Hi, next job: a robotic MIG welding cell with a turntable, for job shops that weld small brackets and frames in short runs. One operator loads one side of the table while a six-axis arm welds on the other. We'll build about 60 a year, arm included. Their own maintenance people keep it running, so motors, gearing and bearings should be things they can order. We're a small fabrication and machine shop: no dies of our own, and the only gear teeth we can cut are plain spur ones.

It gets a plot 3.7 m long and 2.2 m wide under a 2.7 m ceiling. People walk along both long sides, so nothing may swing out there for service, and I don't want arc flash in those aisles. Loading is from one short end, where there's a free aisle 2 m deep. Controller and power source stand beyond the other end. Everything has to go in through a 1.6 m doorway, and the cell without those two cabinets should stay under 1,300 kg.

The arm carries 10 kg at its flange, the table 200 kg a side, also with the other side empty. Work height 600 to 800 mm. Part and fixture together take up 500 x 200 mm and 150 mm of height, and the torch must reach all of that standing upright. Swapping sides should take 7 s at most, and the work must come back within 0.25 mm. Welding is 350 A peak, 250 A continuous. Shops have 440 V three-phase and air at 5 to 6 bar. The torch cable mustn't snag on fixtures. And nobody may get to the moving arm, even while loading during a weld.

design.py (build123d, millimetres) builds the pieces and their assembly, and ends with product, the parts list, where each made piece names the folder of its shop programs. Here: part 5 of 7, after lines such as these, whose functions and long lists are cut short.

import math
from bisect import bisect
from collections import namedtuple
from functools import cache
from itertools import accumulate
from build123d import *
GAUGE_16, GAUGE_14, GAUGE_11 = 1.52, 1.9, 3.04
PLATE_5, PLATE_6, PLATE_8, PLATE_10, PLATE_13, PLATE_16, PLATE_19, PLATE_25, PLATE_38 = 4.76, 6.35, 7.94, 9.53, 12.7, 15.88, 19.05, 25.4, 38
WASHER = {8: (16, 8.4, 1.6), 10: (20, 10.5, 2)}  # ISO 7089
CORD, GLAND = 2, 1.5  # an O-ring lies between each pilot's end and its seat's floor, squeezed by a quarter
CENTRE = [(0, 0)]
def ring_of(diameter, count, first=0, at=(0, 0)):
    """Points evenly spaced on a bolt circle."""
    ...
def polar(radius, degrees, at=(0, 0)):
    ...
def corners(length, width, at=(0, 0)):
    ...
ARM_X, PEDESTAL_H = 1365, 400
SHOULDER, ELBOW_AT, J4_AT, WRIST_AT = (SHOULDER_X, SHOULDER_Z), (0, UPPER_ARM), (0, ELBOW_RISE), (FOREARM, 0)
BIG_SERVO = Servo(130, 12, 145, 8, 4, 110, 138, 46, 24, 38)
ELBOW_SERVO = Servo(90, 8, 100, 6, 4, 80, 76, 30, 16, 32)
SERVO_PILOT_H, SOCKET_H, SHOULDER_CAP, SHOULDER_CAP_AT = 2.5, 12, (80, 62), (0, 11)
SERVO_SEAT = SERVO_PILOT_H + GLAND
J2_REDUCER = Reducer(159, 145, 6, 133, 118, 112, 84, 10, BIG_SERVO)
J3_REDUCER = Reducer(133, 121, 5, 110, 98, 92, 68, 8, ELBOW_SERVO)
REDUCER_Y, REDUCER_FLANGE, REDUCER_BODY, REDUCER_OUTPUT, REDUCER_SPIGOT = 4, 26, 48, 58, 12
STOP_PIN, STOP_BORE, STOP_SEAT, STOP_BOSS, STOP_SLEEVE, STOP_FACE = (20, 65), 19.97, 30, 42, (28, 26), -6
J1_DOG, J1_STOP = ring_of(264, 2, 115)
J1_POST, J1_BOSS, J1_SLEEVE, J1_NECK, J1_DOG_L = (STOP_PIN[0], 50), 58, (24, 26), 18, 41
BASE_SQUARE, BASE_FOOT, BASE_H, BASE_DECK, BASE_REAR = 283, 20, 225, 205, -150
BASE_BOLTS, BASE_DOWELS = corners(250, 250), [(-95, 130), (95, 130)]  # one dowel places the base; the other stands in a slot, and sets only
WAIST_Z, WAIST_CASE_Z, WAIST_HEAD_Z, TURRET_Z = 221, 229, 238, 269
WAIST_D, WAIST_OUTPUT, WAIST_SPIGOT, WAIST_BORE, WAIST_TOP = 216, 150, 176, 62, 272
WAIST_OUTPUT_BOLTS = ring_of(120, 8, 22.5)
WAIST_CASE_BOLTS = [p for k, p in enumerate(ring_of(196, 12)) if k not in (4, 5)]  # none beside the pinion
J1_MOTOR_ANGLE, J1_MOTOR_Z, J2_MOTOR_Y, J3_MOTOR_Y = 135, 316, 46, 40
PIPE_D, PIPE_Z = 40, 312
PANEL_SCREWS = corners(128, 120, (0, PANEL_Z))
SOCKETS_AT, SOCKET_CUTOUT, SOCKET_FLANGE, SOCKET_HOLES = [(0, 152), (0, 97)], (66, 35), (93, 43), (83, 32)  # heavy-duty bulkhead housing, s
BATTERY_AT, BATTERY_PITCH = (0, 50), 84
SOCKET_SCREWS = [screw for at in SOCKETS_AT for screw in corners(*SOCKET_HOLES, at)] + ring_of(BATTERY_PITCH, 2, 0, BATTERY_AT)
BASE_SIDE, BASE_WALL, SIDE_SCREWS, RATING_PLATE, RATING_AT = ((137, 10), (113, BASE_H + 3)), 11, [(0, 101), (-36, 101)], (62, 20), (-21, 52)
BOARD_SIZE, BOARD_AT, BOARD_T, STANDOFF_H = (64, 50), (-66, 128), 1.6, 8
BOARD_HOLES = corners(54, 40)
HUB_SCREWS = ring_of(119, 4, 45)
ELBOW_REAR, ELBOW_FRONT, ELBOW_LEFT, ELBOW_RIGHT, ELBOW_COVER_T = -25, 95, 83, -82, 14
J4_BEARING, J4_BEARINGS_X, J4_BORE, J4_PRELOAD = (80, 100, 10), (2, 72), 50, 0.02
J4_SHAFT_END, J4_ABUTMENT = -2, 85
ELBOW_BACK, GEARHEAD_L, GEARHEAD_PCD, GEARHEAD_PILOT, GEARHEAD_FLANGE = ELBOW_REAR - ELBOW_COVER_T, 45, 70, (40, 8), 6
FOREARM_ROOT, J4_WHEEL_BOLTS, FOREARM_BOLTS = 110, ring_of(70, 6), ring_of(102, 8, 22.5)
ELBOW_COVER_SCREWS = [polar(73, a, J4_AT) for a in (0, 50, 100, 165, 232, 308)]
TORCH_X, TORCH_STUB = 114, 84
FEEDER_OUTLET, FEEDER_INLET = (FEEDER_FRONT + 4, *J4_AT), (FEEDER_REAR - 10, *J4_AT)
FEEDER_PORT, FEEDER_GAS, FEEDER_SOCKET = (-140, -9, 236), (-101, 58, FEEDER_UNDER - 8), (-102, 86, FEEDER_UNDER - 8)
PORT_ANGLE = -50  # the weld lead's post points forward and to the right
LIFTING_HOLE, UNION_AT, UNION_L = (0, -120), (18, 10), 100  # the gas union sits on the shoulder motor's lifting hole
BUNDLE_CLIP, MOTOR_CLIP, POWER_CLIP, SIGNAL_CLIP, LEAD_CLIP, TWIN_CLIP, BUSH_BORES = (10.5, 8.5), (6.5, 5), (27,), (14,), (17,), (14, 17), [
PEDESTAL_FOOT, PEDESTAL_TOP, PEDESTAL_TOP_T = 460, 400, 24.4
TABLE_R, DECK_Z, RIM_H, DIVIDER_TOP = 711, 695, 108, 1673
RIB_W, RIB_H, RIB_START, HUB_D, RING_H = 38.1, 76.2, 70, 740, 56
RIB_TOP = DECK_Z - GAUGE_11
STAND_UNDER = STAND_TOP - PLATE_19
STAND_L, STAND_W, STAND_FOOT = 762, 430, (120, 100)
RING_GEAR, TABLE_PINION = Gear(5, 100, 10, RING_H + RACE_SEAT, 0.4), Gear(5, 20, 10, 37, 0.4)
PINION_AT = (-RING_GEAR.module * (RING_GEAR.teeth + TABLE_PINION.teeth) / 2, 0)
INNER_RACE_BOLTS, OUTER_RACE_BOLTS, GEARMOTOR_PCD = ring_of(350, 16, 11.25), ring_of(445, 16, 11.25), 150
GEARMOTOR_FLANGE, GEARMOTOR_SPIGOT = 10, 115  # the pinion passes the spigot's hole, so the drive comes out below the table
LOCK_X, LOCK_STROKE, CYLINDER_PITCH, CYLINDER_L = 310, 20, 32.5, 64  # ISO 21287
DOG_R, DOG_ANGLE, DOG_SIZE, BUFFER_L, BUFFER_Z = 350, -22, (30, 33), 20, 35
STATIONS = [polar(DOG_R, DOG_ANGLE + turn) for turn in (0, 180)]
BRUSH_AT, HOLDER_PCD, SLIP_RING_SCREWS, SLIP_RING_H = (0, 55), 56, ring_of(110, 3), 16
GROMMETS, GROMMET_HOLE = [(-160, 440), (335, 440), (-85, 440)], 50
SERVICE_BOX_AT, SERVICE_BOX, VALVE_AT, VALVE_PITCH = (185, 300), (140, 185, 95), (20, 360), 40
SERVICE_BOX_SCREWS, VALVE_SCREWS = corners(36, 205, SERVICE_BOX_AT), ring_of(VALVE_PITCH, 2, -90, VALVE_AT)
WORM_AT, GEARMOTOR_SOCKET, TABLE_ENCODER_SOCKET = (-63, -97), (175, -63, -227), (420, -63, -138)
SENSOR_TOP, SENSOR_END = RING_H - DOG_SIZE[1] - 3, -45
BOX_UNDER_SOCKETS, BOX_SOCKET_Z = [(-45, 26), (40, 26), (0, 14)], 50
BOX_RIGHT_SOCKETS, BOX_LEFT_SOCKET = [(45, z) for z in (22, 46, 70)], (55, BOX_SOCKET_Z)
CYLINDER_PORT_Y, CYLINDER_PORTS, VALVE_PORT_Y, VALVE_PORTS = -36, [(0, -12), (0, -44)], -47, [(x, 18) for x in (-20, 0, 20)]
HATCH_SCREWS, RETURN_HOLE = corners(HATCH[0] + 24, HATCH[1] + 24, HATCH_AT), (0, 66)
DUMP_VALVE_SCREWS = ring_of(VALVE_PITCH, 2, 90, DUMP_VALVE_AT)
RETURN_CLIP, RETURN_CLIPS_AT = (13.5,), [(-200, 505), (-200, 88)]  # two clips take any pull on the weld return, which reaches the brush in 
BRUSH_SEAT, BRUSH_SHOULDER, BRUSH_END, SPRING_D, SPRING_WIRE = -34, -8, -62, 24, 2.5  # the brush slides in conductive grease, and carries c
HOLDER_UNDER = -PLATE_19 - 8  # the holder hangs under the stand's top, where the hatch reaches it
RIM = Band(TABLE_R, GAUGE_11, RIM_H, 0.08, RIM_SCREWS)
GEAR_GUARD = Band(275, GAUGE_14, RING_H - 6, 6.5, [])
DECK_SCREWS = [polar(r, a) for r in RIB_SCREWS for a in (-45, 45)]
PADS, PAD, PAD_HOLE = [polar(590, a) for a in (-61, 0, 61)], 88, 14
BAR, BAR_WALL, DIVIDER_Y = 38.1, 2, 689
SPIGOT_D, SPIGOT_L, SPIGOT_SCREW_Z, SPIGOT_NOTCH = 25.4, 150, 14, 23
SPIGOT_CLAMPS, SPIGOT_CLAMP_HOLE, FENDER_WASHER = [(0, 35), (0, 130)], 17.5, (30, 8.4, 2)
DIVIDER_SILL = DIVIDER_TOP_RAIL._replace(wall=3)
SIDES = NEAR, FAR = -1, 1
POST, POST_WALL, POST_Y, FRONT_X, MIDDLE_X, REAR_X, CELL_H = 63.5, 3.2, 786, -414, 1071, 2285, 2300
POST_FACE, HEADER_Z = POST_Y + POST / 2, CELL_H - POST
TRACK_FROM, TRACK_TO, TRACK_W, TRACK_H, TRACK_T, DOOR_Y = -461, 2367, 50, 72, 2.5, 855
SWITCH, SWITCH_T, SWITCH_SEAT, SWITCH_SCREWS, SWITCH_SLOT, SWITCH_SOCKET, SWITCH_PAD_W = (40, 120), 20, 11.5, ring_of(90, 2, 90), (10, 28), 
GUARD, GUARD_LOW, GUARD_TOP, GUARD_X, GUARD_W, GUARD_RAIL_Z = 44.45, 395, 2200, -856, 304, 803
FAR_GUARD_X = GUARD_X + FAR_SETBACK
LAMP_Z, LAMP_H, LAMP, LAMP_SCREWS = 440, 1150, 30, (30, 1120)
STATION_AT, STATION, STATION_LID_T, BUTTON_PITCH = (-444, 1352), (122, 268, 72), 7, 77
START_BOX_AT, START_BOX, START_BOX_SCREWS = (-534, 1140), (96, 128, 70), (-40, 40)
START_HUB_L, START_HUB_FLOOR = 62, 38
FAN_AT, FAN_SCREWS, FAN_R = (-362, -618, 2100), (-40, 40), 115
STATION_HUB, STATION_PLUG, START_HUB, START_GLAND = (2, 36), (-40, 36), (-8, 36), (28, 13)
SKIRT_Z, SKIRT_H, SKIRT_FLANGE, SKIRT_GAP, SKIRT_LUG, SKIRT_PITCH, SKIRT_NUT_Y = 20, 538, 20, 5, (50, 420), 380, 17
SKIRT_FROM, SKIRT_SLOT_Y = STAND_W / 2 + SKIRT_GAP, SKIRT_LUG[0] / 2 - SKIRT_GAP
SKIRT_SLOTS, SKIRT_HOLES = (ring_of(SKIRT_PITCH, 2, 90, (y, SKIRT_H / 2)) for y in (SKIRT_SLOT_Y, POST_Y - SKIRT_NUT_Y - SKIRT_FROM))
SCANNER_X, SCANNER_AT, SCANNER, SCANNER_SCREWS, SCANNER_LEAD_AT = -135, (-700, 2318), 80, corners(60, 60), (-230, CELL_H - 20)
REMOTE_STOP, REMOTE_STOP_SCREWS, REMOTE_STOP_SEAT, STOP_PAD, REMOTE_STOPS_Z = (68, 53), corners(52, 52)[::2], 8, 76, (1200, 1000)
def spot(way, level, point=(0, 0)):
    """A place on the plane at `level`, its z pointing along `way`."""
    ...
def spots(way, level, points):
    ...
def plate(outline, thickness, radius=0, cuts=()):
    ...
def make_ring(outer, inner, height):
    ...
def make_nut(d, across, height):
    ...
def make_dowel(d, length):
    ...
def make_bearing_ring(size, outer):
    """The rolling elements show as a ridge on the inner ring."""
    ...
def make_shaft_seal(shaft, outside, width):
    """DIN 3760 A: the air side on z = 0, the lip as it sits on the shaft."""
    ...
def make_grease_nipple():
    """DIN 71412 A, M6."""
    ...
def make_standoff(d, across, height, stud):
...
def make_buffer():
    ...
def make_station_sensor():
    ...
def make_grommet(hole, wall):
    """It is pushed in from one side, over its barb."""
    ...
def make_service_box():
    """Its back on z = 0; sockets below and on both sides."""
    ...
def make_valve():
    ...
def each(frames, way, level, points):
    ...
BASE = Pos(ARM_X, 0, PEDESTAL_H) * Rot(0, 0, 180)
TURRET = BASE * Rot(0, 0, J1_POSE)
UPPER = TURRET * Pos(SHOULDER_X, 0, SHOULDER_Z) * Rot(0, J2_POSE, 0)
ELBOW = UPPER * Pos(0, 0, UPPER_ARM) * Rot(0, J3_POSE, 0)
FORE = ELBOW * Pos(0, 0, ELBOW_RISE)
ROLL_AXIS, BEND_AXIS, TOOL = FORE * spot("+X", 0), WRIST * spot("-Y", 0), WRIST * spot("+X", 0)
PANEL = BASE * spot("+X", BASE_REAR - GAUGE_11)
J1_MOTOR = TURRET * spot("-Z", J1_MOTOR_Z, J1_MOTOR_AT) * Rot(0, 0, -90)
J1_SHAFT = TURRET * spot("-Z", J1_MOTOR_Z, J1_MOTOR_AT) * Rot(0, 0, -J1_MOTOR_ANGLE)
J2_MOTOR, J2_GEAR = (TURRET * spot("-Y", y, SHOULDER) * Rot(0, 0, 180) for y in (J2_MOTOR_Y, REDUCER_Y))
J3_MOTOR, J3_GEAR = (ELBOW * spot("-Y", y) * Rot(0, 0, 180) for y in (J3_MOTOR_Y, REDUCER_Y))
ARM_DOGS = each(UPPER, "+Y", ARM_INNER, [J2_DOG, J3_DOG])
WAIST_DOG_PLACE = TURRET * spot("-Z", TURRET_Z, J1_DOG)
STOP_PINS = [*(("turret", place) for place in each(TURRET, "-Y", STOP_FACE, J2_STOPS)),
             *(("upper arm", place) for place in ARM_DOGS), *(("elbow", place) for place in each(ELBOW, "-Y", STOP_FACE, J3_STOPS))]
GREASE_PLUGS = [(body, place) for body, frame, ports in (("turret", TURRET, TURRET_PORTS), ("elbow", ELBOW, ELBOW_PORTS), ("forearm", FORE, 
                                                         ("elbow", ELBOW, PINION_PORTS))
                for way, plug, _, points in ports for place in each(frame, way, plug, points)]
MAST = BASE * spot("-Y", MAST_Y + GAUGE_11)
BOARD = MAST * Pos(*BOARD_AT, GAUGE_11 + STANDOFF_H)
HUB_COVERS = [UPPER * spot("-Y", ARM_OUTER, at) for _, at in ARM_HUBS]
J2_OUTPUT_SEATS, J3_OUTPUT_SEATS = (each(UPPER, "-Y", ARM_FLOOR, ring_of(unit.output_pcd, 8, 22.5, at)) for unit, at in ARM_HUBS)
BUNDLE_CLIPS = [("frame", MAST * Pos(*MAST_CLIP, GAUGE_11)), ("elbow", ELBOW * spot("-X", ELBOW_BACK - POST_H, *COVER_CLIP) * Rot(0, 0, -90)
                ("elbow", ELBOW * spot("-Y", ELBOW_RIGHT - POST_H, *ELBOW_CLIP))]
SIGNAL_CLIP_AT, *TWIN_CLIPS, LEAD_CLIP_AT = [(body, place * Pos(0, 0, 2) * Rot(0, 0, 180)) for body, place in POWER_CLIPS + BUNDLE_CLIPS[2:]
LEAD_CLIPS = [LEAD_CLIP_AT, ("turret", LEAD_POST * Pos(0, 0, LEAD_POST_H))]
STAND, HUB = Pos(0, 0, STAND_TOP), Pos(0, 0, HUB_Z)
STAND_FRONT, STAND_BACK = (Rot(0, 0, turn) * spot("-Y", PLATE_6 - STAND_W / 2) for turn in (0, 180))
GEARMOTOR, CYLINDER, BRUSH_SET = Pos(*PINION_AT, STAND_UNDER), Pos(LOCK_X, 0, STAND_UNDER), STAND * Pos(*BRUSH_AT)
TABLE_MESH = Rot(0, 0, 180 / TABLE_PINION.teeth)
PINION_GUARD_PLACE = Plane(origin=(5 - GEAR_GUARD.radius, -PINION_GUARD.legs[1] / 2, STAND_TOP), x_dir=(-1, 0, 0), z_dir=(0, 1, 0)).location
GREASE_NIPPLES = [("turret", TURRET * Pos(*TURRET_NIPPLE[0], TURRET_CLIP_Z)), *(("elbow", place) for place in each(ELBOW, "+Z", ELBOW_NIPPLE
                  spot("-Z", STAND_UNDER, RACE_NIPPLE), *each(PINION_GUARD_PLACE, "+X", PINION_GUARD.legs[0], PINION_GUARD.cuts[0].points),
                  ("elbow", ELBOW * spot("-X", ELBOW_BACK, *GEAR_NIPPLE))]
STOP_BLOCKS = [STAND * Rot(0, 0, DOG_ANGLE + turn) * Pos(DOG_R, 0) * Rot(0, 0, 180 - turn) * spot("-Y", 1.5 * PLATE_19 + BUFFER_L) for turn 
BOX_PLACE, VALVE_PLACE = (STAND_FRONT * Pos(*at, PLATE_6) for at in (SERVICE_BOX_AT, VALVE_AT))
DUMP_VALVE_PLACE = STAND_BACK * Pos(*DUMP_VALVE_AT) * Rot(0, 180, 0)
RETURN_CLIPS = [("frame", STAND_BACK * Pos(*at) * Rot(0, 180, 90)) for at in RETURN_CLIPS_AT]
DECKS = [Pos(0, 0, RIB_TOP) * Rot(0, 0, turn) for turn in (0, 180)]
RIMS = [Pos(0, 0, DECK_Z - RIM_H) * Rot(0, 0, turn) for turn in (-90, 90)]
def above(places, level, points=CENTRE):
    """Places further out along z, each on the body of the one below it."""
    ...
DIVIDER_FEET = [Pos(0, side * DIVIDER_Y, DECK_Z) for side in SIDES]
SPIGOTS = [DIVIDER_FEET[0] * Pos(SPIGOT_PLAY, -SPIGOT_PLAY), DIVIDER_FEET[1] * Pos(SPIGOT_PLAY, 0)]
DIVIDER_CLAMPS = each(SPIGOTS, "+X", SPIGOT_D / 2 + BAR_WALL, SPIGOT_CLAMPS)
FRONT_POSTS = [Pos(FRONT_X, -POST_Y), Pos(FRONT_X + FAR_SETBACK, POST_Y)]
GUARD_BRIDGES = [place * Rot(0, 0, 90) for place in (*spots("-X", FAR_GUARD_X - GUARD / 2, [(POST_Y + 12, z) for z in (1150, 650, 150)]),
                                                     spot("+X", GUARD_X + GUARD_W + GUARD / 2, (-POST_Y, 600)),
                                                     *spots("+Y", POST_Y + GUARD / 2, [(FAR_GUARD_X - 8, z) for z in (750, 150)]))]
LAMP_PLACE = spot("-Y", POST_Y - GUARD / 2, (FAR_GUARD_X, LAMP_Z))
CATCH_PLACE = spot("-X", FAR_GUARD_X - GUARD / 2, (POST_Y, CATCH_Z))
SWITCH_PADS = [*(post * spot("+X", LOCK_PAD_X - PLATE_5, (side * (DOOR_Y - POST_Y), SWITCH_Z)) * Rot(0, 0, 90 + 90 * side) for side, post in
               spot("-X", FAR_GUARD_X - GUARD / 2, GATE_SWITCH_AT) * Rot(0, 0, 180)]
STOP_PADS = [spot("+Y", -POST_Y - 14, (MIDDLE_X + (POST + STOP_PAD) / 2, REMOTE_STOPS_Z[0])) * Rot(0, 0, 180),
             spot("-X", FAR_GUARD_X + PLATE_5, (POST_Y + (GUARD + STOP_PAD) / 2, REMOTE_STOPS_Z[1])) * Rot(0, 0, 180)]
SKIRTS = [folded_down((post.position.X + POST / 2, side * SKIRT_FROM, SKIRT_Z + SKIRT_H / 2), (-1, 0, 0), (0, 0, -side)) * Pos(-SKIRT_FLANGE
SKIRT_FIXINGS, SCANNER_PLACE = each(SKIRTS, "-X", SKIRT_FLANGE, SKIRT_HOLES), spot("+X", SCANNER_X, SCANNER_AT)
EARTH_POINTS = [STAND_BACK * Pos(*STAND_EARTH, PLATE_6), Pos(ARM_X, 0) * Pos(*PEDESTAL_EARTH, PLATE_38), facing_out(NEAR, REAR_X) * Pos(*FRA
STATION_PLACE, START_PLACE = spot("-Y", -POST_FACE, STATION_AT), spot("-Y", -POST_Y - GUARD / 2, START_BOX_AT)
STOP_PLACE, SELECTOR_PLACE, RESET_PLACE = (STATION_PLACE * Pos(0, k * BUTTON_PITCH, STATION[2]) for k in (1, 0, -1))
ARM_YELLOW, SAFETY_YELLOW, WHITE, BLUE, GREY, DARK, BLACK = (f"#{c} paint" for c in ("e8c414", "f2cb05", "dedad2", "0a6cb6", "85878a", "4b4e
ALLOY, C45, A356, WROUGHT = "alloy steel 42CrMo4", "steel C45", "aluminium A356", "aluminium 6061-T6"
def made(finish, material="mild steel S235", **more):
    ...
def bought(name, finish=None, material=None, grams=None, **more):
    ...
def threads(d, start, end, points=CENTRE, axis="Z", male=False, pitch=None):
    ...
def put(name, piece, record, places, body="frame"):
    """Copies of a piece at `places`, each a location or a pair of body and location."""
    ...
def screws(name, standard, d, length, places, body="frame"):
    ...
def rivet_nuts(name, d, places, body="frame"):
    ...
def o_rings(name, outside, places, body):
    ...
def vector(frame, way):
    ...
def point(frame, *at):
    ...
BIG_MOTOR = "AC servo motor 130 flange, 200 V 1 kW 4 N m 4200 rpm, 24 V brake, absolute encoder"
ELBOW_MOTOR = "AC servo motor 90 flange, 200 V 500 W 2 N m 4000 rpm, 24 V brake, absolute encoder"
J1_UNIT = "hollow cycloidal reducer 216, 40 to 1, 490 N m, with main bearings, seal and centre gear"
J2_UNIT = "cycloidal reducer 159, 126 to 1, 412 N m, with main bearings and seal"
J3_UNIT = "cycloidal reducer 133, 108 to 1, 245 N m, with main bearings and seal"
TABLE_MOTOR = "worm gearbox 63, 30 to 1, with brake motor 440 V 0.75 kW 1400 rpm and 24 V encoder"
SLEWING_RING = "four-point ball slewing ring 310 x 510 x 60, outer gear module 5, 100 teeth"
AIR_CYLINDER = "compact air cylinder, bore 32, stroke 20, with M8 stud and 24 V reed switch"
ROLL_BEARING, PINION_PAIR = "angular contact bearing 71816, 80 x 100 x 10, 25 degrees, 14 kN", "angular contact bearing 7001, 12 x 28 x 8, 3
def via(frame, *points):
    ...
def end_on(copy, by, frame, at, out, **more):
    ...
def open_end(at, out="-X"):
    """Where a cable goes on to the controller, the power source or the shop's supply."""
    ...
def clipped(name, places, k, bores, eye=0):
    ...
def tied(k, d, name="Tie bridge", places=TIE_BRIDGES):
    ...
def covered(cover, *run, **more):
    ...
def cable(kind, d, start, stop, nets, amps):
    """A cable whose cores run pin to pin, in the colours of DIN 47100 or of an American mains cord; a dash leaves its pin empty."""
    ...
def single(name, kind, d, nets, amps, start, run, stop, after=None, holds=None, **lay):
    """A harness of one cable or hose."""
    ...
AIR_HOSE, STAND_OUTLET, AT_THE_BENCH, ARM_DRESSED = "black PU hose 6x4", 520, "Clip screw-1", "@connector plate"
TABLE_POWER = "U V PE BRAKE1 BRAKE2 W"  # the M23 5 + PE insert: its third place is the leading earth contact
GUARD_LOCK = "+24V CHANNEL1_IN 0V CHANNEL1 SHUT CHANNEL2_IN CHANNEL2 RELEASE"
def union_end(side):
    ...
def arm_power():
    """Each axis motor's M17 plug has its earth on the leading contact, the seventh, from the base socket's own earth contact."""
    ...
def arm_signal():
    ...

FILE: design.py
def welding_circuit():
    torch = {"name": "Torch cable", "after": "Feeder screw-1",
             "ends": {"a": end_on("Feeder-1", "mould", ELBOW, FEEDER_OUTLET, "+X"), "b": end_on("Torch mount-1", "mould", TOOL, (0, 0, TORCH_STUB), "-Z", fitted_in_place=True)},
             "runs": [covered("braid", "a", 729, *via(FORE, (-40, 1, 0), (130, 4, 0), (380, 0, 10), (470, 0, 20)), "b")],
             "wires": [*(["WELD+", f"a.{k}", f"b.{k}", "10 mm2 silicone flex black", 42] for k in range(1, 7)), *([f"CRASH{k}", f"a.{6 + k}", f"b.{6 + k}", "AWG22 PTFE grey", 0.05] for k in (1, 2))],
             "cables": [cable(AIR_HOSE, 6, "a", "b", "", 0), cable("black steel spiral hose 5x2, the welding wire's liner", 5, "a", "b", "", 0)]}
    lead = {"name": "Weld lead", "after": ARM_DRESSED, "wires": [["WELD+", f"a.{k}", f"b.{k}", "16 mm2 silicone flex black", 84] for k in (1, 2, 3)],
            "ends": {"a": open_end((TRACK_TO, 140, 30)), "b": end_on("Feeder-1", "screw", ELBOW, FEEDER_PORT, (*polar(1, PORT_ANGLE), 0), amps=120, mm2=16)},
            "holds": {"pedestal": tied(10, 17), **{hold: clipped("Lead clip", LEAD_CLIPS, k, LEAD_CLIP) for k, hold in enumerate(("elbow", "turret"), 1)},
                      **{hold: clipped("Twin clip", TWIN_CLIPS, k, TWIN_CLIP, 1) for k, hold in enumerate(("low", "high"), 1)}},
            "runs": [covered("braid", "a", 1095, [2000, 170, 40], [1600, 215, 110], [1410, 210, 220], "pedestal"),
                     covered("braid", "pedestal", 760, *via(TURRET, (-60, -250, 40), (-45, -360, 110), (-22, -230, 175)), "turret"),
                     covered("braid", "turret", 540, *via(TURRET, (-15, -195, 370), (90, -225, 410), (125, -205, 490), (60, -165, 520)), "low", 70, "high"),
                     covered("braid", "high", 540, *via(UPPER, (48, -193, 305), (80, -270, 365), (140, -168, 330)), "elbow"),
                     covered("braid", "elbow", 280, *via(ELBOW, (45, -115, 225), (-15, -95, 245), (-85, -68, 242)), "b")]}
    back = {"name": "Weld return", "after": "Valve screw-1", "wires": [["WELD-", "a.1", "b.1", "70 mm2 silicone flex black", 250]],
            "ends": {"a": end_on("Brush-1", "ring M8", BRUSH_SET, (0, 0, BRUSH_END), "+X", row=[0, 0, -1]), "b": open_end((12, STAND_OUTLET, 8), "-Y")},
            "holds": {hold: clipped("Return clip", RETURN_CLIPS, k, RETURN_CLIP) for k, hold in enumerate(("high", "low"), 1)},
            "runs": [["a", 310, [100, 75, 450], [110, 150, 440], "high", 515, [272, 195, 420], [272, 195, 145], "low", 620, [110, 140, 74], [40, 125, 73], *out_of_stand(10, 6), "b"]]}
    gas = single("Gas supply", "black PU hose 10x6", 10, "", 0, open_end((TRACK_TO, -140, 30)),
                 [905, [2100, -150, 40], [1750, -200, 220], "pedestal", 1150, [1423, -235, 280], [1296, -290, 300], [1162, -320, 400], [1103, -320, 537], [1200, -280, 700]],
                 union_end(1), ARM_DRESSED, {"pedestal": tied(9, 10)})
    return [torch, lead, back, gas]


def into_stand(k, x, z):
    """Through one of the grommets in the stand's front, off its middle by x and z."""
    return [[GROMMETS[k][0] + x, y - STAND_W / 2, GROMMETS[k][1] + z] for y in (-8, 14)]


def out_of_stand(x, z):
    return [[x, y + STAND_W / 2, RETURN_HOLE[1] + z] for y in (-30, 15)]


def table_wiring():
    after, (width, height, _) = "Valve screw-1", SERVICE_BOX
    under = [end_on("Service box-1", plug, BOX_PLACE, (x, -height / 2 - SOCKET_H, BOX_SOCKET_Z), "-Y", keyed="pins on the feed, sleeves on the outlet")
             for (x, _), plug in zip(BOX_UNDER_SOCKETS, ("M23 6", "M23 6", "M12 8"))]
    right = [end_on("Service box-1", "M12 4", BOX_PLACE, (width / 2 + SOCKET_H, *at), "+X", exit=[0, 0, -1], keyed="sensor tags") for at in BOX_RIGHT_SOCKETS]
    left = end_on("Service box-1", "M8 3", BOX_PLACE, (-width / 2 - SOCKET_H, *BOX_LEFT_SOCKET), "-X")
    sensors = [end_on(f"Station sensor-{k}", "M12 4", STAND, (*at, SENSOR_END), "-Z") for k, at in enumerate(STATIONS, 1)]
    valve, dump = ([end_on(copy, "fitting", place, (x, VALVE_PORT_Y, z), "-Y") for x, z in VALVE_PORTS] for copy, place in (("Lock valve-1", VALVE_PLACE), ("Dump valve-1", DUMP_VALVE_PLACE)))
    cylinder = [end_on("Lock cylinder-1", "fitting", CYLINDER, (x, CYLINDER_PORT_Y, z), "-Y") for x, z in CYLINDER_PORTS]
    return [
        single("Table motor", "6x1.0 screened 600 V cable", 11, TABLE_POWER, 1.7, under[0],
               [1085, [90, -265, 75], [-40, -265, 220], [-130, -270, 390], *into_stand(0, 9, -9), [-150, -160, 380], [-140, -150, 190]],
               end_on("Gearmotor case-1", "M23 6", GEARMOTOR, GEARMOTOR_SOCKET, "-Z"), after),
        single("Table feed", "6x1.0 screened 600 V cable", 11, TABLE_POWER, 1.7, under[1],
               [1720, [150, -280, 70], [60, -285, 95], [-60, -285, 205], [-155, -290, 345], *into_stand(0, -8, -10), [-215, -165, 380], [-210, -100, 150], [-40, 100, 62], *out_of_stand(-9, -4)],
               open_end((-12, STAND_OUTLET, 8), "-Y"), after),
        single("Table signals", "8x0.25 cable", 6.5, "+24V 0V STATION1A STATION1B STATION2A STATION2B LOCKED UNLOCK", 0.2, under[2],
               [1640, [130, -250, 100], [50, -248, 125], [-60, -250, 225], [-150, -255, 380], *into_stand(0, 0, 9), [-190, -150, 400], [-175, -110, 150], [-20, 100, 50], *out_of_stand(4, -13)],
               open_end((40, STAND_OUTLET, 4), "-Y"), after),
        single("Table encoder", "6x0.14 screened twisted pair cable", 5.4, "0V +24V A+ A- B+ B-", 0.1, end_on("Gearmotor case-1", "M12 8", GEARMOTOR, TABLE_ENCODER_SOCKET, "-Z"),
               [830, [115, -55, 230], [55, 40, 95], [18, 130, 58], *out_of_stand(14, -9)], open_end((62, STAND_OUTLET, 3), "-Y"), after),
        single("Lock switch", "2x0.14 cable", 3, "+24V - - LOCKED", 0.02, right[0], [680, [315, -237, 250], [345, -237, 300], [338, -245, 410], *into_stand(1, 0, 6), [322, -110, 405], [312, -35, 410]],
               end_on("Lock cylinder-1", "lead", CYLINDER, (0, -21, -CYLINDER_L), "-Z"), after),
        single("First station", "4x0.25 cable", 5, "+24V STATION1B 0V STATION1A", 0.1, right[1], [545, [318, -259, 215], [350, -257, 280], [345, -255, 400], *into_stand(1, 6, -10), [332, -160, 415]], sensors[0], after),
        single("Second station", "4x0.25 cable", 5, "+24V STATION2B 0V STATION2A", 0.1, right[2],
               [1520, [295, -280, 180], [322, -268, 125], [345, -258, 200], [328, -265, 390], *into_stand(1, -6, -10), [280, -60, 330], [0, 130, 300], [-300, 131, 380]], sensors[1], after),
        single("Valve coil", "2x0.34 cable", 4.5, "UNLOCK - 0V", 0.1, left, [125, *via(VALVE_PLACE, (30, 15, 55), (45, 50, 35))], end_on("Lock valve-1", "lead", VALVE_PLACE, (15, 56, 16), "+X"), after),
        single("Air supply", AIR_HOSE, 6, "", 0, dump[2], [890, [325, 170, 115], [150, 110, 72], [15, 125, 76], *out_of_stand(-4, 12)], open_end((-40, STAND_OUTLET, 4), "-Y"), after),
        single("Air to valve", AIR_HOSE, 6, "", 0, valve[0], [1175, [-28, -235, 268], [-70, -250, 310], [-88, -258, 400], *into_stand(2, -8, -9), [-90, -165, 395], [-50, -130, 200], [200, 20, 130], [310, 165, 170]], dump[0], after),
        single("Dump coil", "2x0.34 cable", 4.5, "AIR_ON 0V", 0.1, end_on("Dump valve-1", "lead", DUMP_VALVE_PLACE, (0, 56, 30), "+Z"),
               [975, [335, 135, 320], [295, 110, 150], [150, 90, 70], [0, 115, 72], *out_of_stand(-13, 8)], open_end((-62, STAND_OUTLET, 3), "-Y"), after),
        single("Air to unlock", AIR_HOSE, 6, "", 0, valve[1], [865, [-20, -248, 250], [-72, -265, 310], [-88, -268, 410], *into_stand(2, -7, 8), [-86, -165, 452], [-30, -128, 470], [240, -110, 505]], cylinder[0], after),
        single("Air to lock", AIR_HOSE, 6, "", 0, valve[2], [865, [-8, -260, 238], [-60, -275, 305], [-76, -262, 405], *into_stand(2, 2, 0), [-76, -170, 440], [-25, -138, 448], [240, -110, 478]], cylinder[1], after),
    ]


def switch_lead(k):
    return end_on(f"Door switch-{k}", "M12 8", SWITCH_PADS[k - 1], (-SWITCH[0] / 2 - SWITCH_SOCKET, 0, PLATE_5 + SWITCH_T / 2), "-X", exit=[0, 0, -1])


def remote_stop(k, name, run, stop, holds):
    """Both channels, in series with the other stop buttons at the controller."""
    gland = end_on(f"Remote stop-{k}", "lead", STOP_PADS[k - 1], (0, -REMOTE_STOP[0] / 2 - SOCKET_H, PLATE_5 + REMOTE_STOP[1] / 3), "-Y")
    return single(name, "4x0.5 cable", 6, "STOP1 STOP1_BACK STOP2 STOP2_BACK", 0.1, gland, run, stop, holds=dict(zip(("high", "low", "front", "middle", "rear"), holds)))

def controls():
    operators = {"stop": ("Stop button-1", STOP_PLACE, "STOP1 STOP1_BACK STOP2 STOP2_BACK"), "mode": ("Selector-1", SELECTOR_PLACE, "+24V AUTO"), "reset": ("Reset button-1", RESET_PLACE, "+24V RESET")}
    pins = [(net, f"{end}.{pin}") for end, (*_, nets) in operators.items() for pin, net in enumerate(nets.split(), 1)]
    station = {"name": "Button station", "after": "Station screw-1",
               "ends": {"out": open_end((TRACK_TO, -POST_Y - 11, HEADER_Z + 20)), **{end: end_on(copy, "ferrule", place, (0, 0, -42), "-Z", row=[1, 0, 0], pitch=8) for end, (copy, place, _) in operators.items()}},
               "holds": {"hub": {"by": "Station box-1", "at": point(STATION_PLACE, STATION_HUB[0], STATION[1] / 2 + 11, STATION_HUB[1]), "along": [0, 0, 1]}, "low": tied(1, 26), "high": tied(2, 26)},
               "runs": [*([end, 115 + k * BUTTON_PITCH, *via(place, (25, 10, 14 - STATION[2])), *via(STATION_PLACE, (36, 105, 26)), "hub"] for k, (end, (_, place, _)) in enumerate(operators.items())),
                        covered("grey conduit 19", "hub", 304, "low", 230, "high", 3061, [-452, -831, 2110], [-472, -808, 2190], [-467, -799, 2240], [-440, -797, 2265], [-390, -797, 2270], [-200, -797, HEADER_Z + 20], "out", dressed=True)],
               "wires": [[net, end, f"out.{k}", "0.75 mm2 blue", 0.1] for k, (net, end) in enumerate(pins, 1)]}
    start = single("Start button", "3x0.5 cable", 6, "+24V START 0V", 0.1, end_on("Start hub-1", "lead", START_PLACE, (START_HUB[0], START_BOX[1] / 2 + START_HUB_FLOOR, START_HUB[1]), "+Y"),
                   [572, [-535, -840, 1450], [-490, -832, 1610], [-468, -826, 1725], "low", 230, "high", 3062, [-466, -790, 2120], [-478, -775, 2200], [-468, -772, 2248], [-435, -772, 2270], [-200, -772, HEADER_Z + 16]],
                   open_end((TRACK_TO, 14 - POST_Y, HEADER_Z + 16)), holds={"low": tied(3, 20), "high": tied(4, 20)}, cover="grey conduit 15", dressed=True)
    fan = single("Fan cord", "3x1.5 cable", 11, "L N PE", 0.4, end_on("Fan-1", "lead", Pos(*FAN_AT), (FRONT_X - FAN_AT[0] - 10, -FAN_R - 8, 0), "-X"),
                 [308, [-472, -742, 2125], [-490, -745, 2205], [-472, -754, 2290], "corner", 376, [-250, -800, 2342], "front", 851, "middle",
                  1050, [1075, -810, 2355], [1170, -835, 2402], [1255, -840, 2395], [1345, -830, 2343], [1580, -800, 2320], "rear", 569], open_end((TRACK_TO, -758, CELL_H + 12)),
                 holds={name: tied(k, 11) for k, name in enumerate(("corner", "front", "middle", "rear"), 5)})
    lamp = single("Work light", "2x0.34 cable", 5, "+24V - 0V", 0.5, end_on("Work light-1", "M12 4", LAMP_PLACE, (0, 0, LAMP / 2), "-Y"), [253, "post", 345, [FAR_GUARD_X + 20, POST_Y - 35, 60], [FAR_GUARD_X + 100, POST_Y - 20, 6], [FAR_GUARD_X + 145, POST_Y + 50, 3]],
                  open_end((FAR_GUARD_X + 150, POST_Y + 120, 3), "-Y"), holds={"post": {"tie": "Guard post-2", "at": [FAR_GUARD_X, POST_Y - GUARD / 2 - 3, 150], "along": [0, 0, -1]}})
    ties = {name: tied(k, 5, "Guard tie bridge", GUARD_BRIDGES) for k, name in enumerate(("high", "middle", "low"), 1)}
    gate = single("Gate switch", "8x0.14 cable", 5, GUARD_LOCK, 0.2, switch_lead(3), [160, "high", 502, point(CATCH_PLACE, 15, 0, 8), "middle", 501, "low", 255, [FAR_GUARD_X - 30, POST_Y + 25, 55], [FAR_GUARD_X - 28, POST_Y + 75, 6]],
                  open_end((FAR_GUARD_X - 25, POST_Y + 150, 3), "-Y"), holds=ties)
    battery = {"name": "Battery leads", "after": "Board screw-1", "runs": [["a", 120, *via(BASE, (-125, 0, 55), (-92, -5, 100)), "b"]],
               "ends": {"a": end_on("Battery case-1", "lead", PANEL, (*BATTERY_AT, 0), "+Z", pitch=3), "b": {"board": "Backup board-1", "ref": "J1"}},
               "wires": [["VBAT", "a.1", "b.1", "AWG24 red", 0.1], ["0V", "a.2", "b.2", "AWG24 black", 0.1]]}
    ready = single("Start lamp", "2x0.5 cable", 5.5, "READY 0V", 0.1, end_on("Start box-1", "lead", START_PLACE, (START_GLAND[0], -START_BOX[1] / 2 - SOCKET_H, START_GLAND[1]), "-Y"),
                   [470, "stile", 805, [-485, -765, 515], [-440, -735, 460], [-425, -732, 380], [-425, -728, 110], [-490, -660, 14]], open_end((-540, -560, 11), "-Y"),
                   holds={"stile": tied(4, 20, "Guard tie bridge", GUARD_BRIDGES)}, cover="conduit 15")
    inside = remote_stop(1, "Inside stop", [212, "high", 652, "low", 335, [1135, -745, 140], "front", 402, "middle", 402, "rear", 470, [2195, -705, 55], [2225, -560, 5]],
                         open_end((TRACK_TO, -440, 3)), [tied(k, 6) for k in range(11, 16)])
    loading = remote_stop(2, "Loading stop", [212, "high", 602, "low", 240, [FAR_GUARD_X - 5, POST_Y + 40, 55], [FAR_GUARD_X, POST_Y + 90, 6]], open_end((FAR_GUARD_X, POST_Y + 150, 3), "-Y"),
                          [tied(k, 6, "Guard tie bridge", GUARD_BRIDGES) for k in (5, 6)])
    x, z = SCANNER_LEAD_AT
    scanner = single("Scanner", "4x0.25 cable", 5, "+24V CLEAR1 0V CLEAR2", 0.25, end_on("Scanner-1", "M12 4", SCANNER_PLACE, (0, 0, 0), "-Z"),
                     [2805, [x + 20, -708, z + 22], [x, 45 - POST_Y, z], [x, 20 - POST_Y, z], [x + 40, -POST_Y - 14, z + 3]], open_end((TRACK_TO, -POST_Y - 14, z + 6)), "Scanner screw-1")
    return [station, start, ready, fan, lamp, gate, inside, loading, scanner, battery]


def door_switch(k, name):
    """Both channels, down to the floor and away from the door."""
    post, side = FRONT_POSTS[k - 1], SIDES[k - 1]
    return single(name, "8x0.14 cable", 5, GUARD_LOCK, 0.2, switch_lead(k), [300, *via(post, (-5, side * 118, 30), (-70, side * 118, 4))], open_end(point(post, -220, side * 118, 3), "+X"), "Door switch screw-1")


def earths():
    """Stand, pedestal and enclosure each have a wire of their own to the controller's earth bar."""
    runs = [("Stand earth", (0, 0, -1), [335, [100, 232, 16], [100, 290, 4]], open_end((100, STAND_OUTLET, 4), "-Y")),
            ("Pedestal earth", (1, 0, 0), [772, [1650, 0, 30], [1780, 5, 6], [2000, 10, 4], [2250, 5, 4]], open_end((TRACK_TO, 0, 4))),
            ("Enclosure earth", (0, 1, 0), [226, [2332, -620, 5], [2336, -530, 4]], open_end((TRACK_TO, -500, 4)))]
    return [{"name": name, "runs": [["a", *way, "b"]], "wires": [["PE", "a.1", "b.1", "10 mm2 green-yellow"]],
             "ends": {"a": {"on": f"Earth screw-{k}", "by": "ring M6", "at": list(place.position), "out": list(out), "row": vector(place, (0, 0, 1))}, "b": end}}
            for k, (place, (name, out, way, end)) in enumerate(zip(EARTH_POINTS, runs), 1)]


def coupling(body, frame, at, way, length):
    """The two ends of a sleeve on the welding wire's conduit."""
    return [[body, point(frame, Vector(at) + Vector(way).normalized() * run), vector(frame, way)] for run in (0, length)]


WIRE_COUPLINGS = [coupling("frame", Location(), (1890, 350, 2090), (-0.65, -0.3, -0.7), 80), coupling("elbow", ELBOW, (200, 100, 420), (0.1, 0, -1), 40)]
# The conduit hangs past the elbow's left side, and sweeps round behind the feeder
WIRE_SWEEP = [((210, 102, 250), (-0.08, 0.03, -1)), ((50, 130, 72), (-1, 0.15, -0.1)), ((-240, 160, 60), (-1, 0, 0.1)), ((-345, 75, 135), (0, -1, 0.9))]
HARNESSES = [arm_power(), arm_signal(), *welding_circuit(), *table_wiring(), *controls(), *earths(), door_switch(1, "Near door switch"), door_switch(2, "Far door switch")]

if __name__ == "__main__":
    assembly = Compound(children=[
        *put("Stand top", make_stand_top(), made(DARK), Pos(0, 0, STAND_UNDER)),  # Stand top
        *put("Stand front", make_stand_front(), made(DARK), STAND_FRONT),  # Stand front
        *put("Stand back", make_stand_back(), made(DARK), STAND_BACK),  # Stand back
        *put("Stand end", make_stand_end(), made(DARK), [Rot(0, 0, turn) * spot("+X", STAND_L / 2 - PLATE_6) for turn in (0, 180)]),  # Stand end
        *put("Stand foot", make_stand_foot(), made(DARK), [Pos(x, y) * Rot(0, 0, 180 * (x < 0)) for x, y in corners(STAND_L, STAND_W - STAND_FOOT[1])]),  # Stand foot
        *put("Hatch", make_hatch(), made(DARK), STAND_BACK * Pos(0, 0, PLATE_6)),  # Hatch
        *screws("Hatch screw", "ISO7380", 6, 10, each(STAND_BACK, "+Z", PLATE_6 + GAUGE_14, HATCH_SCREWS)),  # Hatch screw
        *put("Grommet", make_grommet(GROMMET_HOLE, PLATE_6), bought("rubber grommet for a 50 hole in 6 mm plate", "black rubber", "rubber", 8), each(STAND_FRONT, "+Z", 0, GROMMETS) + [STAND_BACK * Pos(*RETURN_HOLE)]),  # Grommet
        *put("Gear guard floor", make_gear_guard_floor(), made(DARK), [STAND * Pos(0, 0, -GAUGE_14) * Rot(0, 0, turn) for turn in (0, 180)]),  # Gear guard floor
        *put("Gear guard", make_gear_guard(), made(DARK), [STAND * Rot(0, 0, 90 + side * (89.75 + GEAR_GUARD.gap)) for side in SIDES]),  # Gear guard
        *put("Pinion guard", make_pinion_guard(), made(DARK), PINION_GUARD_PLACE),  # Pinion guard
        *put("Stop block", make_stop_block(), made(DARK), STOP_BLOCKS),  # Stop block
        *put("Buffer", make_buffer(), bought("rubber stop buffer 30 x 20, M8 stud", "black rubber", "rubber", 30, threads=threads(8, 0, -10, male=True)), each(STOP_BLOCKS, "+Z", PLATE_19, [(0, BUFFER_Z)])),  # Buffer
        *put("Station sensor", make_station_sensor(), bought("fail-safe inductive sensor M18 x 1, 24 V, two monitored outputs, M12 socket", "nickel", "brass", 70, threads=threads(18, -33, SENSOR_TOP, male=True)), each(STAND, "+Z", 0, STATIONS)),  # Station sensor
        *put("Sensor nut", make_nut(18, 24, 4), bought("sensor lock nut M18 x 1", "nickel", "brass", 8, threads=threads(18, 0, 4)), each(STAND, "+Z", 0, STATIONS) + each(STAND, "-Z", -PLATE_19, STATIONS)),  # Sensor nut
        *put("Gearmotor case", make_gearmotor_case(), bought(TABLE_MOTOR, "#3c5a78 paint", "aluminium", 14000), GEARMOTOR),  # Gearmotor case
        *put("Gearmotor output", make_gearmotor_output(), bought(TABLE_MOTOR, "steel", "steel", 2400), GEARMOTOR * TABLE_MESH, "table pinion"),  # Gearmotor output
        *put("Gearmotor rotor", make_gearmotor_rotor(), bought(TABLE_MOTOR, "steel", "steel", 5200), GEARMOTOR, "table rotor"),  # Gearmotor rotor
        *screws("Gearmotor screw", "ISO4017", 10, 25, each(GEARMOTOR, "-Z", -GEARMOTOR_FLANGE, ring_of(GEARMOTOR_PCD, 4, 45))),  # Gearmotor screw
        *put("Table pinion", make_table_pinion(), made("steel", ALLOY), STAND * Pos(*PINION_AT) * TABLE_MESH, "table pinion"),  # Table pinion
        *screws("Table set screw", "ISO4026", 6, 12, each(STAND * Pos(*PINION_AT) * TABLE_MESH, "+Y", 26, [(0, 44)]), "table pinion"),  # Table set screw
        *put("Slewing inner race", make_slewing_inner(), bought(SLEWING_RING, "steel", "steel", 17000), STAND),  # Slewing inner race
        *put("Slewing outer race", make_slewing_outer(), bought(SLEWING_RING, "steel", "steel", 24000, threads=threads(12, RING_GEAR.end, RING_GEAR.end - 24, OUTER_RACE_BOLTS)), STAND, "table"),  # Slewing outer race
        *screws("Inner race screw", "ISO4762", 12, 50, each(STAND, "+Z", 33, INNER_RACE_BOLTS)),  # Inner race screw
        *put("Lock guide", make_lock_guide(), made("bronze", "phosphor bronze"), STAND * Pos(LOCK_X, 0)),  # Lock guide
        *put("Lock cylinder", make_cylinder_body(), bought(AIR_CYLINDER, "aluminium", "aluminium", 200), CYLINDER),  # Lock cylinder
        *put("Lock rod", make_cylinder_rod(), bought(AIR_CYLINDER, "steel", "steel", 70, threads=threads(8, PLATE_19 + 4, PLATE_19 + 16, male=True)), CYLINDER, "lock"),  # Lock rod
        *put("Lock pin", make_lock_pin(), made("steel", ALLOY), STAND * Pos(LOCK_X, 0), "lock"),  # Lock pin
        *screws("Cylinder screw", "ISO4762", 5, 70, each(CYLINDER, "-Z", -CYLINDER_L, corners(CYLINDER_PITCH, CYLINDER_PITCH))),  # Cylinder screw
        *put("Brush holder", make_brush_holder(), made("#6b4226 plastic", "phenolic laminate"), BRUSH_SET),  # Brush holder
        *screws("Holder screw", "ISO4762", 5, 16, each(BRUSH_SET, "-Z", HOLDER_UNDER, ring_of(HOLDER_PCD, 3, 90))),  # Holder screw
        *put("Brush spring", make_brush_spring(), made("steel", "spring steel"), BRUSH_SET * Pos(0, 0, BRUSH_SEAT)),  # Brush spring
        *put("Brush", make_brush(), made("copper", "copper"), BRUSH_SET),  # Brush
        *screws("Brush screw", "ISO4762", 8, 16, each(BRUSH_SET, "-Z", BRUSH_END, CENTRE)),  # Brush screw
        *put("Service box", make_service_box(), bought("steel junction box with M23 and M12 receptacles, 440 V 10 A, IP65", "#8d8f88 paint", "steel", 2200), BOX_PLACE),  # Service box
        *screws("Service box screw", "ISO7380", 6, 10, each(STAND_FRONT, "+Z", PLATE_6 + 2, SERVICE_BOX_SCREWS)),  # Service box screw
        *put("Lock valve", make_valve(), bought("5/2 solenoid air valve, 24 V 2 W, 6 mm push-in ports", BLACK, "aluminium", 280), VALVE_PLACE),  # Lock valve
        *put("Dump valve", make_valve(), bought("3/2 solenoid air valve, normally exhausting, 24 V 2 W, 6 mm push-in ports", BLACK, "aluminium", 260), DUMP_VALVE_PLACE),  # Dump valve
        *screws("Valve screw", "ISO4762", 4, 35, each(STAND_FRONT, "+Z", PLATE_6 + 30, VALVE_SCREWS) + each(STAND_BACK, "-Z", -30, DUMP_VALVE_SCREWS)),  # Valve screw
        *put("Return clip", make_clip(RETURN_CLIP), bought("rubber-lined steel cable clip 13, M6", "black rubber", "steel", 12), RETURN_CLIPS),  # Return clip
        *screws("Return clip screw", "ISO7380", 6, 8, above(RETURN_CLIPS, 2)),  # Return clip screw
        *put("Skirt lug", make_skirt_lug(), made(DARK), each(SKIRTS, "+X", SKIRT_FLANGE - GAUGE_16 - PLATE_5, [(SKIRT_SLOT_Y, SKIRT_H / 2)])),  # Skirt lug
        *put("Skirt", make_skirt(), made(DARK), SKIRTS),  # Skirt
        *screws("Skirt screw", "ISO7380", 6, 12, each(SKIRTS, "+X", SKIRT_FLANGE, SKIRT_SLOTS) + each(SKIRT_FIXINGS, "+Z", GAUGE_16, CENTRE)),  # Skirt screw

        *put("Hub plate", make_hub_plate(), made(DARK), HUB, "table"),  # Hub plate
        *put("Rib", make_rib(), made(DARK), [Rot(0, 0, 45 * k) * spot("+X", RIB_START, (0, RIB_TOP - RIB_H / 2)) for k in range(8)], "table"),  # Rib
        *rivet_nuts("Rib rivet nut", 8, each(DECKS, "+Z", 0, DECK_SCREWS), "table"),  # Rib rivet nut
        *put("Hoop half", make_hoop_half(), made(DARK), RIMS, "table"),  # Hoop half
        *put("Stop dog", make_stop_dog(), made(DARK), HUB * Rot(0, 0, DOG_ANGLE) * spot("-Y", PLATE_19 / 2, (DOG_R, -DOG_SIZE[1] / 2)), "table"),  # Stop dog
        *put("Lock bush", make_lock_bush(), made("steel", ALLOY), each(HUB, "+Z", 0, ring_of(2 * LOCK_X, 2)), "table"),  # Lock bush
        *put("Slip ring", make_slip_ring(), made("bronze", "phosphor bronze"), HUB, "table"),  # Slip ring
        *screws("Slip ring screw", "ISO4762", 6, 25, each(HUB, "+Z", PLATE_16, SLIP_RING_SCREWS), "table"),  # Slip ring screw
        *screws("Outer race screw", "ISO4762", 12, 35, each(HUB, "+Z", PLATE_16, OUTER_RACE_BOLTS), "table"),  # Outer race screw
        *put("Deck half", make_deck_half(), bought("rolled steel floor plate ASTM A786, 11 gauge, supplied cut to outline with its holes", "steel", "mild steel S235"), DECKS, "table"),  # Deck half
        *put("Fixture pad", make_fixture_pad(), made("steel"), each(DECKS, "+Z", GAUGE_11, PADS), "table"),  # Fixture pad
        *screws("Deck screw", "ISO7380", 8, 16, each(DECKS, "+Z", GAUGE_11, DECK_SCREWS), "table"),  # Deck screw
        *put("Rim half", make_rim_half(), made(SAFETY_YELLOW), RIMS, "table"),  # Rim half
        *screws("Rim screw", "ISO7380", 8, 12, [half * place for half in RIMS for place in band_screws(RIM)], "table"),  # Rim screw
        *put("Divider sill", make_divider_sill(), made(GREY), spot("-Y", DIVIDER_SILL.length / 2, (0, DECK_Z + BAR / 2)), "table"),  # Divider sill
        *put("Divider spigot", make_divider_spigot(), made(DARK), SPIGOTS, "table"),  # Divider spigot
        *put("Divider top rail", make_divider_top_rail(), made(GREY), spot("+Y", -DIVIDER_SILL.length / 2, (0, DIVIDER_TOP - BAR / 2)), "table"),  # Divider top rail
        *put("Divider post", make_divider_post(), made(GREY), DIVIDER_FEET, "table"),  # Divider post
        *put("Divider mullion", make_divider_mullion(), made(GREY), Pos(0, 0, DECK_Z + BAR), "table"),  # Divider mullion
        *put("Divider sheet", make_divider_sheet(), made(GREY), spots("+X", 9, pair(DIVIDER_Y, [(0, (DECK_Z + DIVIDER_TOP) / 2)])), "table"),  # Divider sheet
        *put("Divider washer", make_ring(*FENDER_WASHER), bought("fender washer 8.4 x 30 x 2", "zinc steel", "steel", 10), DIVIDER_CLAMPS, "table"),  # Divider washer
        *screws("Divider screw", "ISO7380", 8, 16, each(SPIGOTS[0], "-Y", -SPIGOT_D / 2 - BAR_WALL, [(0, SPIGOT_SCREW_Z)]) + each(DIVIDER_CLAMPS, "+Z", FENDER_WASHER[2], CENTRE), "table"),  # Divider screw

        *put("Pedestal foot", make_pedestal_foot(), made("#3d3830 paint"), Pos(ARM_X, 0)),  # Pedestal foot
        *put("Pedestal column", make_pedestal_column(), made(WHITE), Pos(ARM_X, 0, PLATE_38)),  # Pedestal column
        *put("Pedestal top", make_pedestal_top(), made("#3d3830 paint"), BASE * Pos(0, 0, -PEDESTAL_TOP_T)),  # Pedestal top
        *put("Base dowel", make_dowel(10, 24), bought("ISO2338 10x24"), each(BASE, "+Z", -14, BASE_DOWELS)),  # Base dowel
        *put("Arm base", make_arm_base(), made(DARK, "cast iron"), BASE),  # Arm base
        *screws("Base screw", "ISO4762", 16, 40, each(BASE, "+Z", BASE_FOOT, BASE_BOLTS)),  # Base screw
        *screws("Base side screw", "ISO7380", 6, 10, [BASE * on_base_side(*at) for at in SIDE_SCREWS]),  # Base side screw
        *put("Rating plate", plate(corners(*RATING_PLATE), 0.5, 3), bought("self-adhesive aluminium rating plate 62 x 20", "aluminium", "aluminium", 2), BASE * on_base_side(*RATING_AT)),  # Rating plate
        *put("Stop pin", make_dowel(*STOP_PIN), bought("ISO2338 20x65", "blackened steel"), above(STOP_PINS, -STOP_SEAT)),  # Stop pin
        *put("Stop sleeve", make_ring(STOP_SLEEVE[0], STOP_PIN[0] - 0.4, STOP_SLEEVE[1]), bought("buffer sleeve 28 x 26 for a 20 pin, 90 Shore A", "black rubber", "rubber", 10), each(ARM_DOGS, "+Z", 7, CENTRE), "upper arm"),  # Stop sleeve
        *put("Waist stop post", make_dowel(*J1_POST), bought("ISO2338 20x50", "blackened steel"), BASE * Pos(*J1_STOP, BASE_H - STOP_SEAT)),  # Waist stop post
        *put("Waist dog", make_waist_dog(), made("blackened steel"), WAIST_DOG_PLACE, "turret"),  # Waist dog
        *put("Waist dog sleeve", make_ring(J1_SLEEVE[0], J1_NECK - 0.4, J1_SLEEVE[1]), bought("buffer sleeve 24 x 26 for an 18 pin, 90 Shore A", "black rubber", "rubber", 7), WAIST_DOG_PLACE * Pos(0, 0, J1_DOG_L - J1_SLEEVE[1] - 1), "turret"),  # Waist dog sleeve
        *put("Connector plate", make_connector_plate(), made(BLACK), PANEL),  # Connector plate
        *put("Cable mast", make_cable_mast(), made(BLACK), MAST),  # Cable mast
        *rivet_nuts("Mast rivet nut", 6, BUNDLE_CLIPS[:1]),  # Mast rivet nut
        *screws("Connector plate screw", "ISO7380", 5, 12, each(PANEL, "-Z", 0, PANEL_SCREWS)),  # Connector plate screw
        *put("Base socket", make_base_socket(), bought("heavy-duty bulkhead socket size 10 B, 42 crimp contacts and earth, 250 V 10 A", "#9a9c9e paint", "aluminium", 190), each(PANEL, "-Z", 0, SOCKETS_AT)),  # Base socket
        *put("Battery case", make_battery_case(), bought("panel battery case with screwed cap and 4 AA cells, 6 V", "black plastic", "ABS", 170), each(PANEL, "-Z", 0, [BATTERY_AT])),  # Battery case
        *screws("Socket screw", "ISO4762", 4, 8, each(PANEL, "-Z", -4, SOCKET_SCREWS)),  # Socket screw
        *put("Board standoff", make_standoff(3, 5.5, STANDOFF_H, 4), bought("hexagon standoff M3 x 8, male-female", "brass", "brass", 2, threads=threads(3, 0, -4, male=True) + threads(3, STANDOFF_H, 1.5)), each(MAST, "+Z", GAUGE_11, BOARD_POSTS)),  # Board standoff
        *put("Backup board", make_backup_board(), made("green plastic", "FR4"), BOARD),  # Backup board
        *screws("Board screw", "ISO7380", 3, 6, each(BOARD, "+Z", BOARD_T, BOARD_HOLES)),  # Board screw

        *put("J1 reducer output", make_waist_output(), bought(J1_UNIT, "steel", "steel", 5600, threads=threads(10, WAIST_Z, WAIST_Z + 16, WAIST_OUTPUT_BOLTS)), BASE),  # J1 reducer output
        *put("J1 reducer case", make_waist_case(), bought(J1_UNIT, BLACK, "steel", 5000), TURRET, "turret"),  # J1 reducer case
        *put("J1 centre gear", make_waist_centre_gear(), bought(J1_UNIT, "steel", "steel", 2300), TURRET * Rot(0, 0, J1_MOTOR_ANGLE), "J1 centre gear"),  # J1 centre gear
        *screws("J1 output screw", "ISO4762", 10, 30, each(BASE, "-Z", BASE_DECK, WAIST_OUTPUT_BOLTS)),  # J1 output screw
        *screws("J1 case screw", "ISO4762", 8, 45, each(TURRET, "-Z", WAIST_HEAD_Z, WAIST_CASE_BOLTS), "turret"),  # J1 case screw
        *put("Pipe seal", make_shaft_seal(PIPE_D, WAIST_BORE, 7), bought("rotary shaft seal 40 x 62 x 7, type A, nbr", "black rubber", "rubber", 27), BASE * Pos(0, 0, WAIST_Z)),  # Pipe seal
        *put("Turret", make_turret(), made(ARM_YELLOW, "cast iron"), TURRET, "turret"),  # Turret
        *put("Cable pipe", make_cable_pipe(), made("blackened steel", C45), TURRET * spot("-Z", PIPE_Z), "turret"),  # Cable pipe
        *put("Grease nipple", make_grease_nipple(), bought("straight M6 lubrication nipple, 7 across flats", "zinc steel", "zinc steel", 3, threads=threads(6, 0, -5.5, male=True)), GREASE_NIPPLES),  # Grease nipple
        *screws("Grease plug", "ISO4026", 8, 8, GREASE_PLUGS),  # Grease plug
        *o_rings("J1 reducer seal", WAIST_SPIGOT, TURRET * Pos(0, 0, WAIST_TOP + GLAND / 2), "turret"),  # J1 reducer seal

        *o_rings("J2 reducer seal", J2_REDUCER.spigot, J2_GEAR * Pos(0, 0, -REDUCER_SPIGOT - GLAND / 2), "turret"),  # J2 reducer seal
        *o_rings("J3 reducer seal", J3_REDUCER.spigot, J3_GEAR * Pos(0, 0, -REDUCER_SPIGOT - GLAND / 2), "elbow"),  # J3 reducer seal
        *o_rings("Main motor seal", BIG_SERVO.pilot, each([J1_MOTOR, J2_MOTOR], "+Z", SERVO_SEAT - GLAND / 2, CENTRE), "turret"),  # Main motor seal
        *o_rings("J3 motor seal", ELBOW_SERVO.pilot, J3_MOTOR * Pos(0, 0, SERVO_SEAT - GLAND / 2), "elbow"),  # J3 motor seal
        *put("Main motor stator", make_servo_stator(BIG_SERVO), bought(BIG_MOTOR, BLACK, "steel", 5200, threads=threads(6, -BIG_SERVO.flange / 2, 10 - BIG_SERVO.flange / 2, [LIFTING_HOLE], "X")), [J1_MOTOR, J2_MOTOR], "turret"),  # Main motor stator
        *put("Main motor rotor", make_servo_rotor(BIG_SERVO), bought(BIG_MOTOR, "steel", "steel", 1900), [("J1 rotor", J1_SHAFT), ("J2 rotor", J2_MOTOR)]),  # Main motor rotor
        *put("Main motor encoder", make_servo_encoder(BIG_SERVO), bought(BIG_MOTOR, "#b5262c plastic", "PA6", 350), J1_MOTOR, "turret"),  # Main motor encoder
        *put("Shoulder motor encoder", make_shoulder_encoder(), bought(BIG_MOTOR, "#b5262c plastic", "PA6", 350), J2_MOTOR, "turret"),  # Shoulder motor encoder
        *screws("Main motor screw", "ISO4762", 8, 25, each([J1_MOTOR, J2_MOTOR], "-Z", -BIG_SERVO.plate, servo_screws(BIG_SERVO)), "turret"),  # Main motor screw
        *put("Waist pinion", make_waist_pinion(), made("steel", ALLOY), J1_SHAFT, "J1 rotor"),  # Waist pinion
        *screws("Waist set screw", "ISO4026", 5, 8, each(J1_SHAFT, "+Y", 20, [(0, 13)]), "J1 rotor"),  # Waist set screw

        *put("J2 reducer case", make_reducer_case(J2_REDUCER), bought(J2_UNIT, BLACK, "steel", 2100), J2_GEAR, "turret"),  # J2 reducer case
        *put("J2 reducer output", make_reducer_output(J2_REDUCER), bought(J2_UNIT, "blackened steel", "steel", 4200, threads=threads(10, REDUCER_OUTPUT, REDUCER_OUTPUT - 16, ring_of(J2_REDUCER.output_pcd, 8, 22.5))), UPPER * spot("-Y", REDUCER_Y), "upper arm"),  # J2 reducer output
        *put("J2 reducer input", make_reducer_input(J2_REDUCER), bought(J2_UNIT, "steel", "steel", 450), J2_GEAR, "J2 rotor"),  # J2 reducer input
        *screws("J2 case screw", "ISO4762", 6, 40, each(J2_GEAR, "+Z", REDUCER_FLANGE, ring_of(J2_REDUCER.pcd, 12)), "turret"),  # J2 case screw
        *put("Upper arm", make_upper_arm(), made(ARM_YELLOW, A356), UPPER, "upper arm"),  # Upper arm
        *put("J2 output washer", make_ring(*WASHER[10]), bought("ISO7089 M10"), J2_OUTPUT_SEATS, "upper arm"),  # J2 output washer
        *put("J3 output washer", make_ring(*WASHER[8]), bought("ISO7089 M8"), J3_OUTPUT_SEATS, "upper arm"),  # J3 output washer
        *screws("J2 output screw", "ISO4762", 10, 30, each(J2_OUTPUT_SEATS, "+Z", WASHER[10][2], CENTRE), "upper arm"),  # J2 output screw
        *screws("J3 output screw", "ISO4762", 8, 30, each(J3_OUTPUT_SEATS, "+Z", WASHER[8][2], CENTRE), "upper arm"),  # J3 output screw
        *put("Hub cover", make_hub_cover(), made(ARM_YELLOW, WROUGHT), HUB_COVERS, "upper arm"),  # Hub cover
        *screws("Hub cover screw", "ISO7380", 4, 10, each(HUB_COVERS, "+Z", 3, HUB_SCREWS), "upper arm"),  # Hub cover screw

        *put("J3 reducer case", make_reducer_case(J3_REDUCER), bought(J3_UNIT, BLACK, "steel", 1300), J3_GEAR, "elbow"),  # J3 reducer case
        *put("J3 reducer output", make_reducer_output(J3_REDUCER), bought(J3_UNIT, "blackened steel", "steel", 2500, threads=threads(8, REDUCER_OUTPUT, REDUCER_OUTPUT - 16, ring_of(J3_REDUCER.output_pcd, 8, 22.5))), UPPER * spot("-Y", REDUCER_Y, ELBOW_AT), "upper arm"),  # J3 reducer output
        *put("J3 reducer input", make_reducer_input(J3_REDUCER), bought(J3_UNIT, "steel", "steel", 280), J3_GEAR, "J3 rotor"),  # J3 reducer input
        *screws("J3 case screw", "ISO4762", 5, 40, each(J3_GEAR, "+Z", REDUCER_FLANGE, ring_of(J3_REDUCER.pcd, 12)), "elbow"),  # J3 case screw
        *put("Elbow housing", make_elbow_housing(), made(ARM_YELLOW, A356), ELBOW, "elbow"),  # Elbow housing
        *put("J3 motor stator", make_servo_stator(ELBOW_SERVO), bought(ELBOW_MOTOR, BLACK, "steel", 2300), J3_MOTOR, "elbow"),  # J3 motor stator
        *put("J3 motor rotor", make_servo_rotor(ELBOW_SERVO), bought(ELBOW_MOTOR, "steel", "steel", 520), J3_MOTOR, "J3 rotor"),  # J3 motor rotor
        *put("J3 motor encoder", make_servo_encoder(ELBOW_SERVO), bought(ELBOW_MOTOR, "#b5262c plastic", "PA6", 160), J3_MOTOR, "elbow"),  # J3 motor encoder
        *screws("J3 motor screw", "ISO4762", 6, 20, each(J3_MOTOR, "-Z", -ELBOW_SERVO.plate, servo_screws(ELBOW_SERVO)), "elbow"),  # J3 motor screw

        *put("Roll bearing outer ring", make_bearing_ring(J4_BEARING, True), bought(ROLL_BEARING, "ground steel", "bearing steel", 80), [ROLL_AXIS * Pos(0, 0, x) for x in J4_BEARINGS_X], "elbow"),  # Roll bearing outer ring
        *put("Roll bearing inner ring", make_bearing_ring(J4_BEARING, False), bought(ROLL_BEARING, "ground steel", "bearing steel", 72), [ROLL_AXIS * Pos(0, 0, x) for x in J4_BEARINGS_X], "forearm"),  # Roll bearing inner ring
        *put("Front roll seal", make_shaft_seal(90, 110, 12), bought("rotary shaft seal 90 x 110 x 12, type A, nbr", "black rubber", "rubber", 70), FORE * spot("-X", ELBOW_FRONT), "elbow"),  # Front roll seal
        *put("Rear roll seal", make_shaft_seal(60, 80, 8), bought("rotary shaft seal 60 x 80 x 8, type A, nbr", "black rubber", "rubber", 36), FORE * spot("+X", ELBOW_BACK), "elbow"),  # Rear roll seal
        *put("Roll shaft", make_roll_shaft(), made("blackened steel", C45), ROLL_AXIS, "forearm"),  # Roll shaft
        *put("Preload ring", make_preload_ring(), made("ground steel", C45), ROLL_AXIS * Pos(0, 0, J4_SHAFT_END), "forearm"),  # Preload ring
        *put("Roll wheel", make_roll_wheel(), made("steel", ALLOY), ROLL_AXIS, "forearm"),  # Roll wheel
        *screws("Roll wheel screw", "ISO4762", 5, 20, each(ROLL_AXIS, "-Z", -12, J4_WHEEL_BOLTS), "forearm"),  # Roll wheel screw
        *put("Elbow cover", make_elbow_cover(), made("black anodised aluminium", WROUGHT), ELBOW, "elbow"),  # Elbow cover
        *screws("Elbow cover screw", "ISO4762", 5, 25, each(ELBOW, "-X", ELBOW_BACK, ELBOW_COVER_SCREWS), "elbow"),  # Elbow cover screw
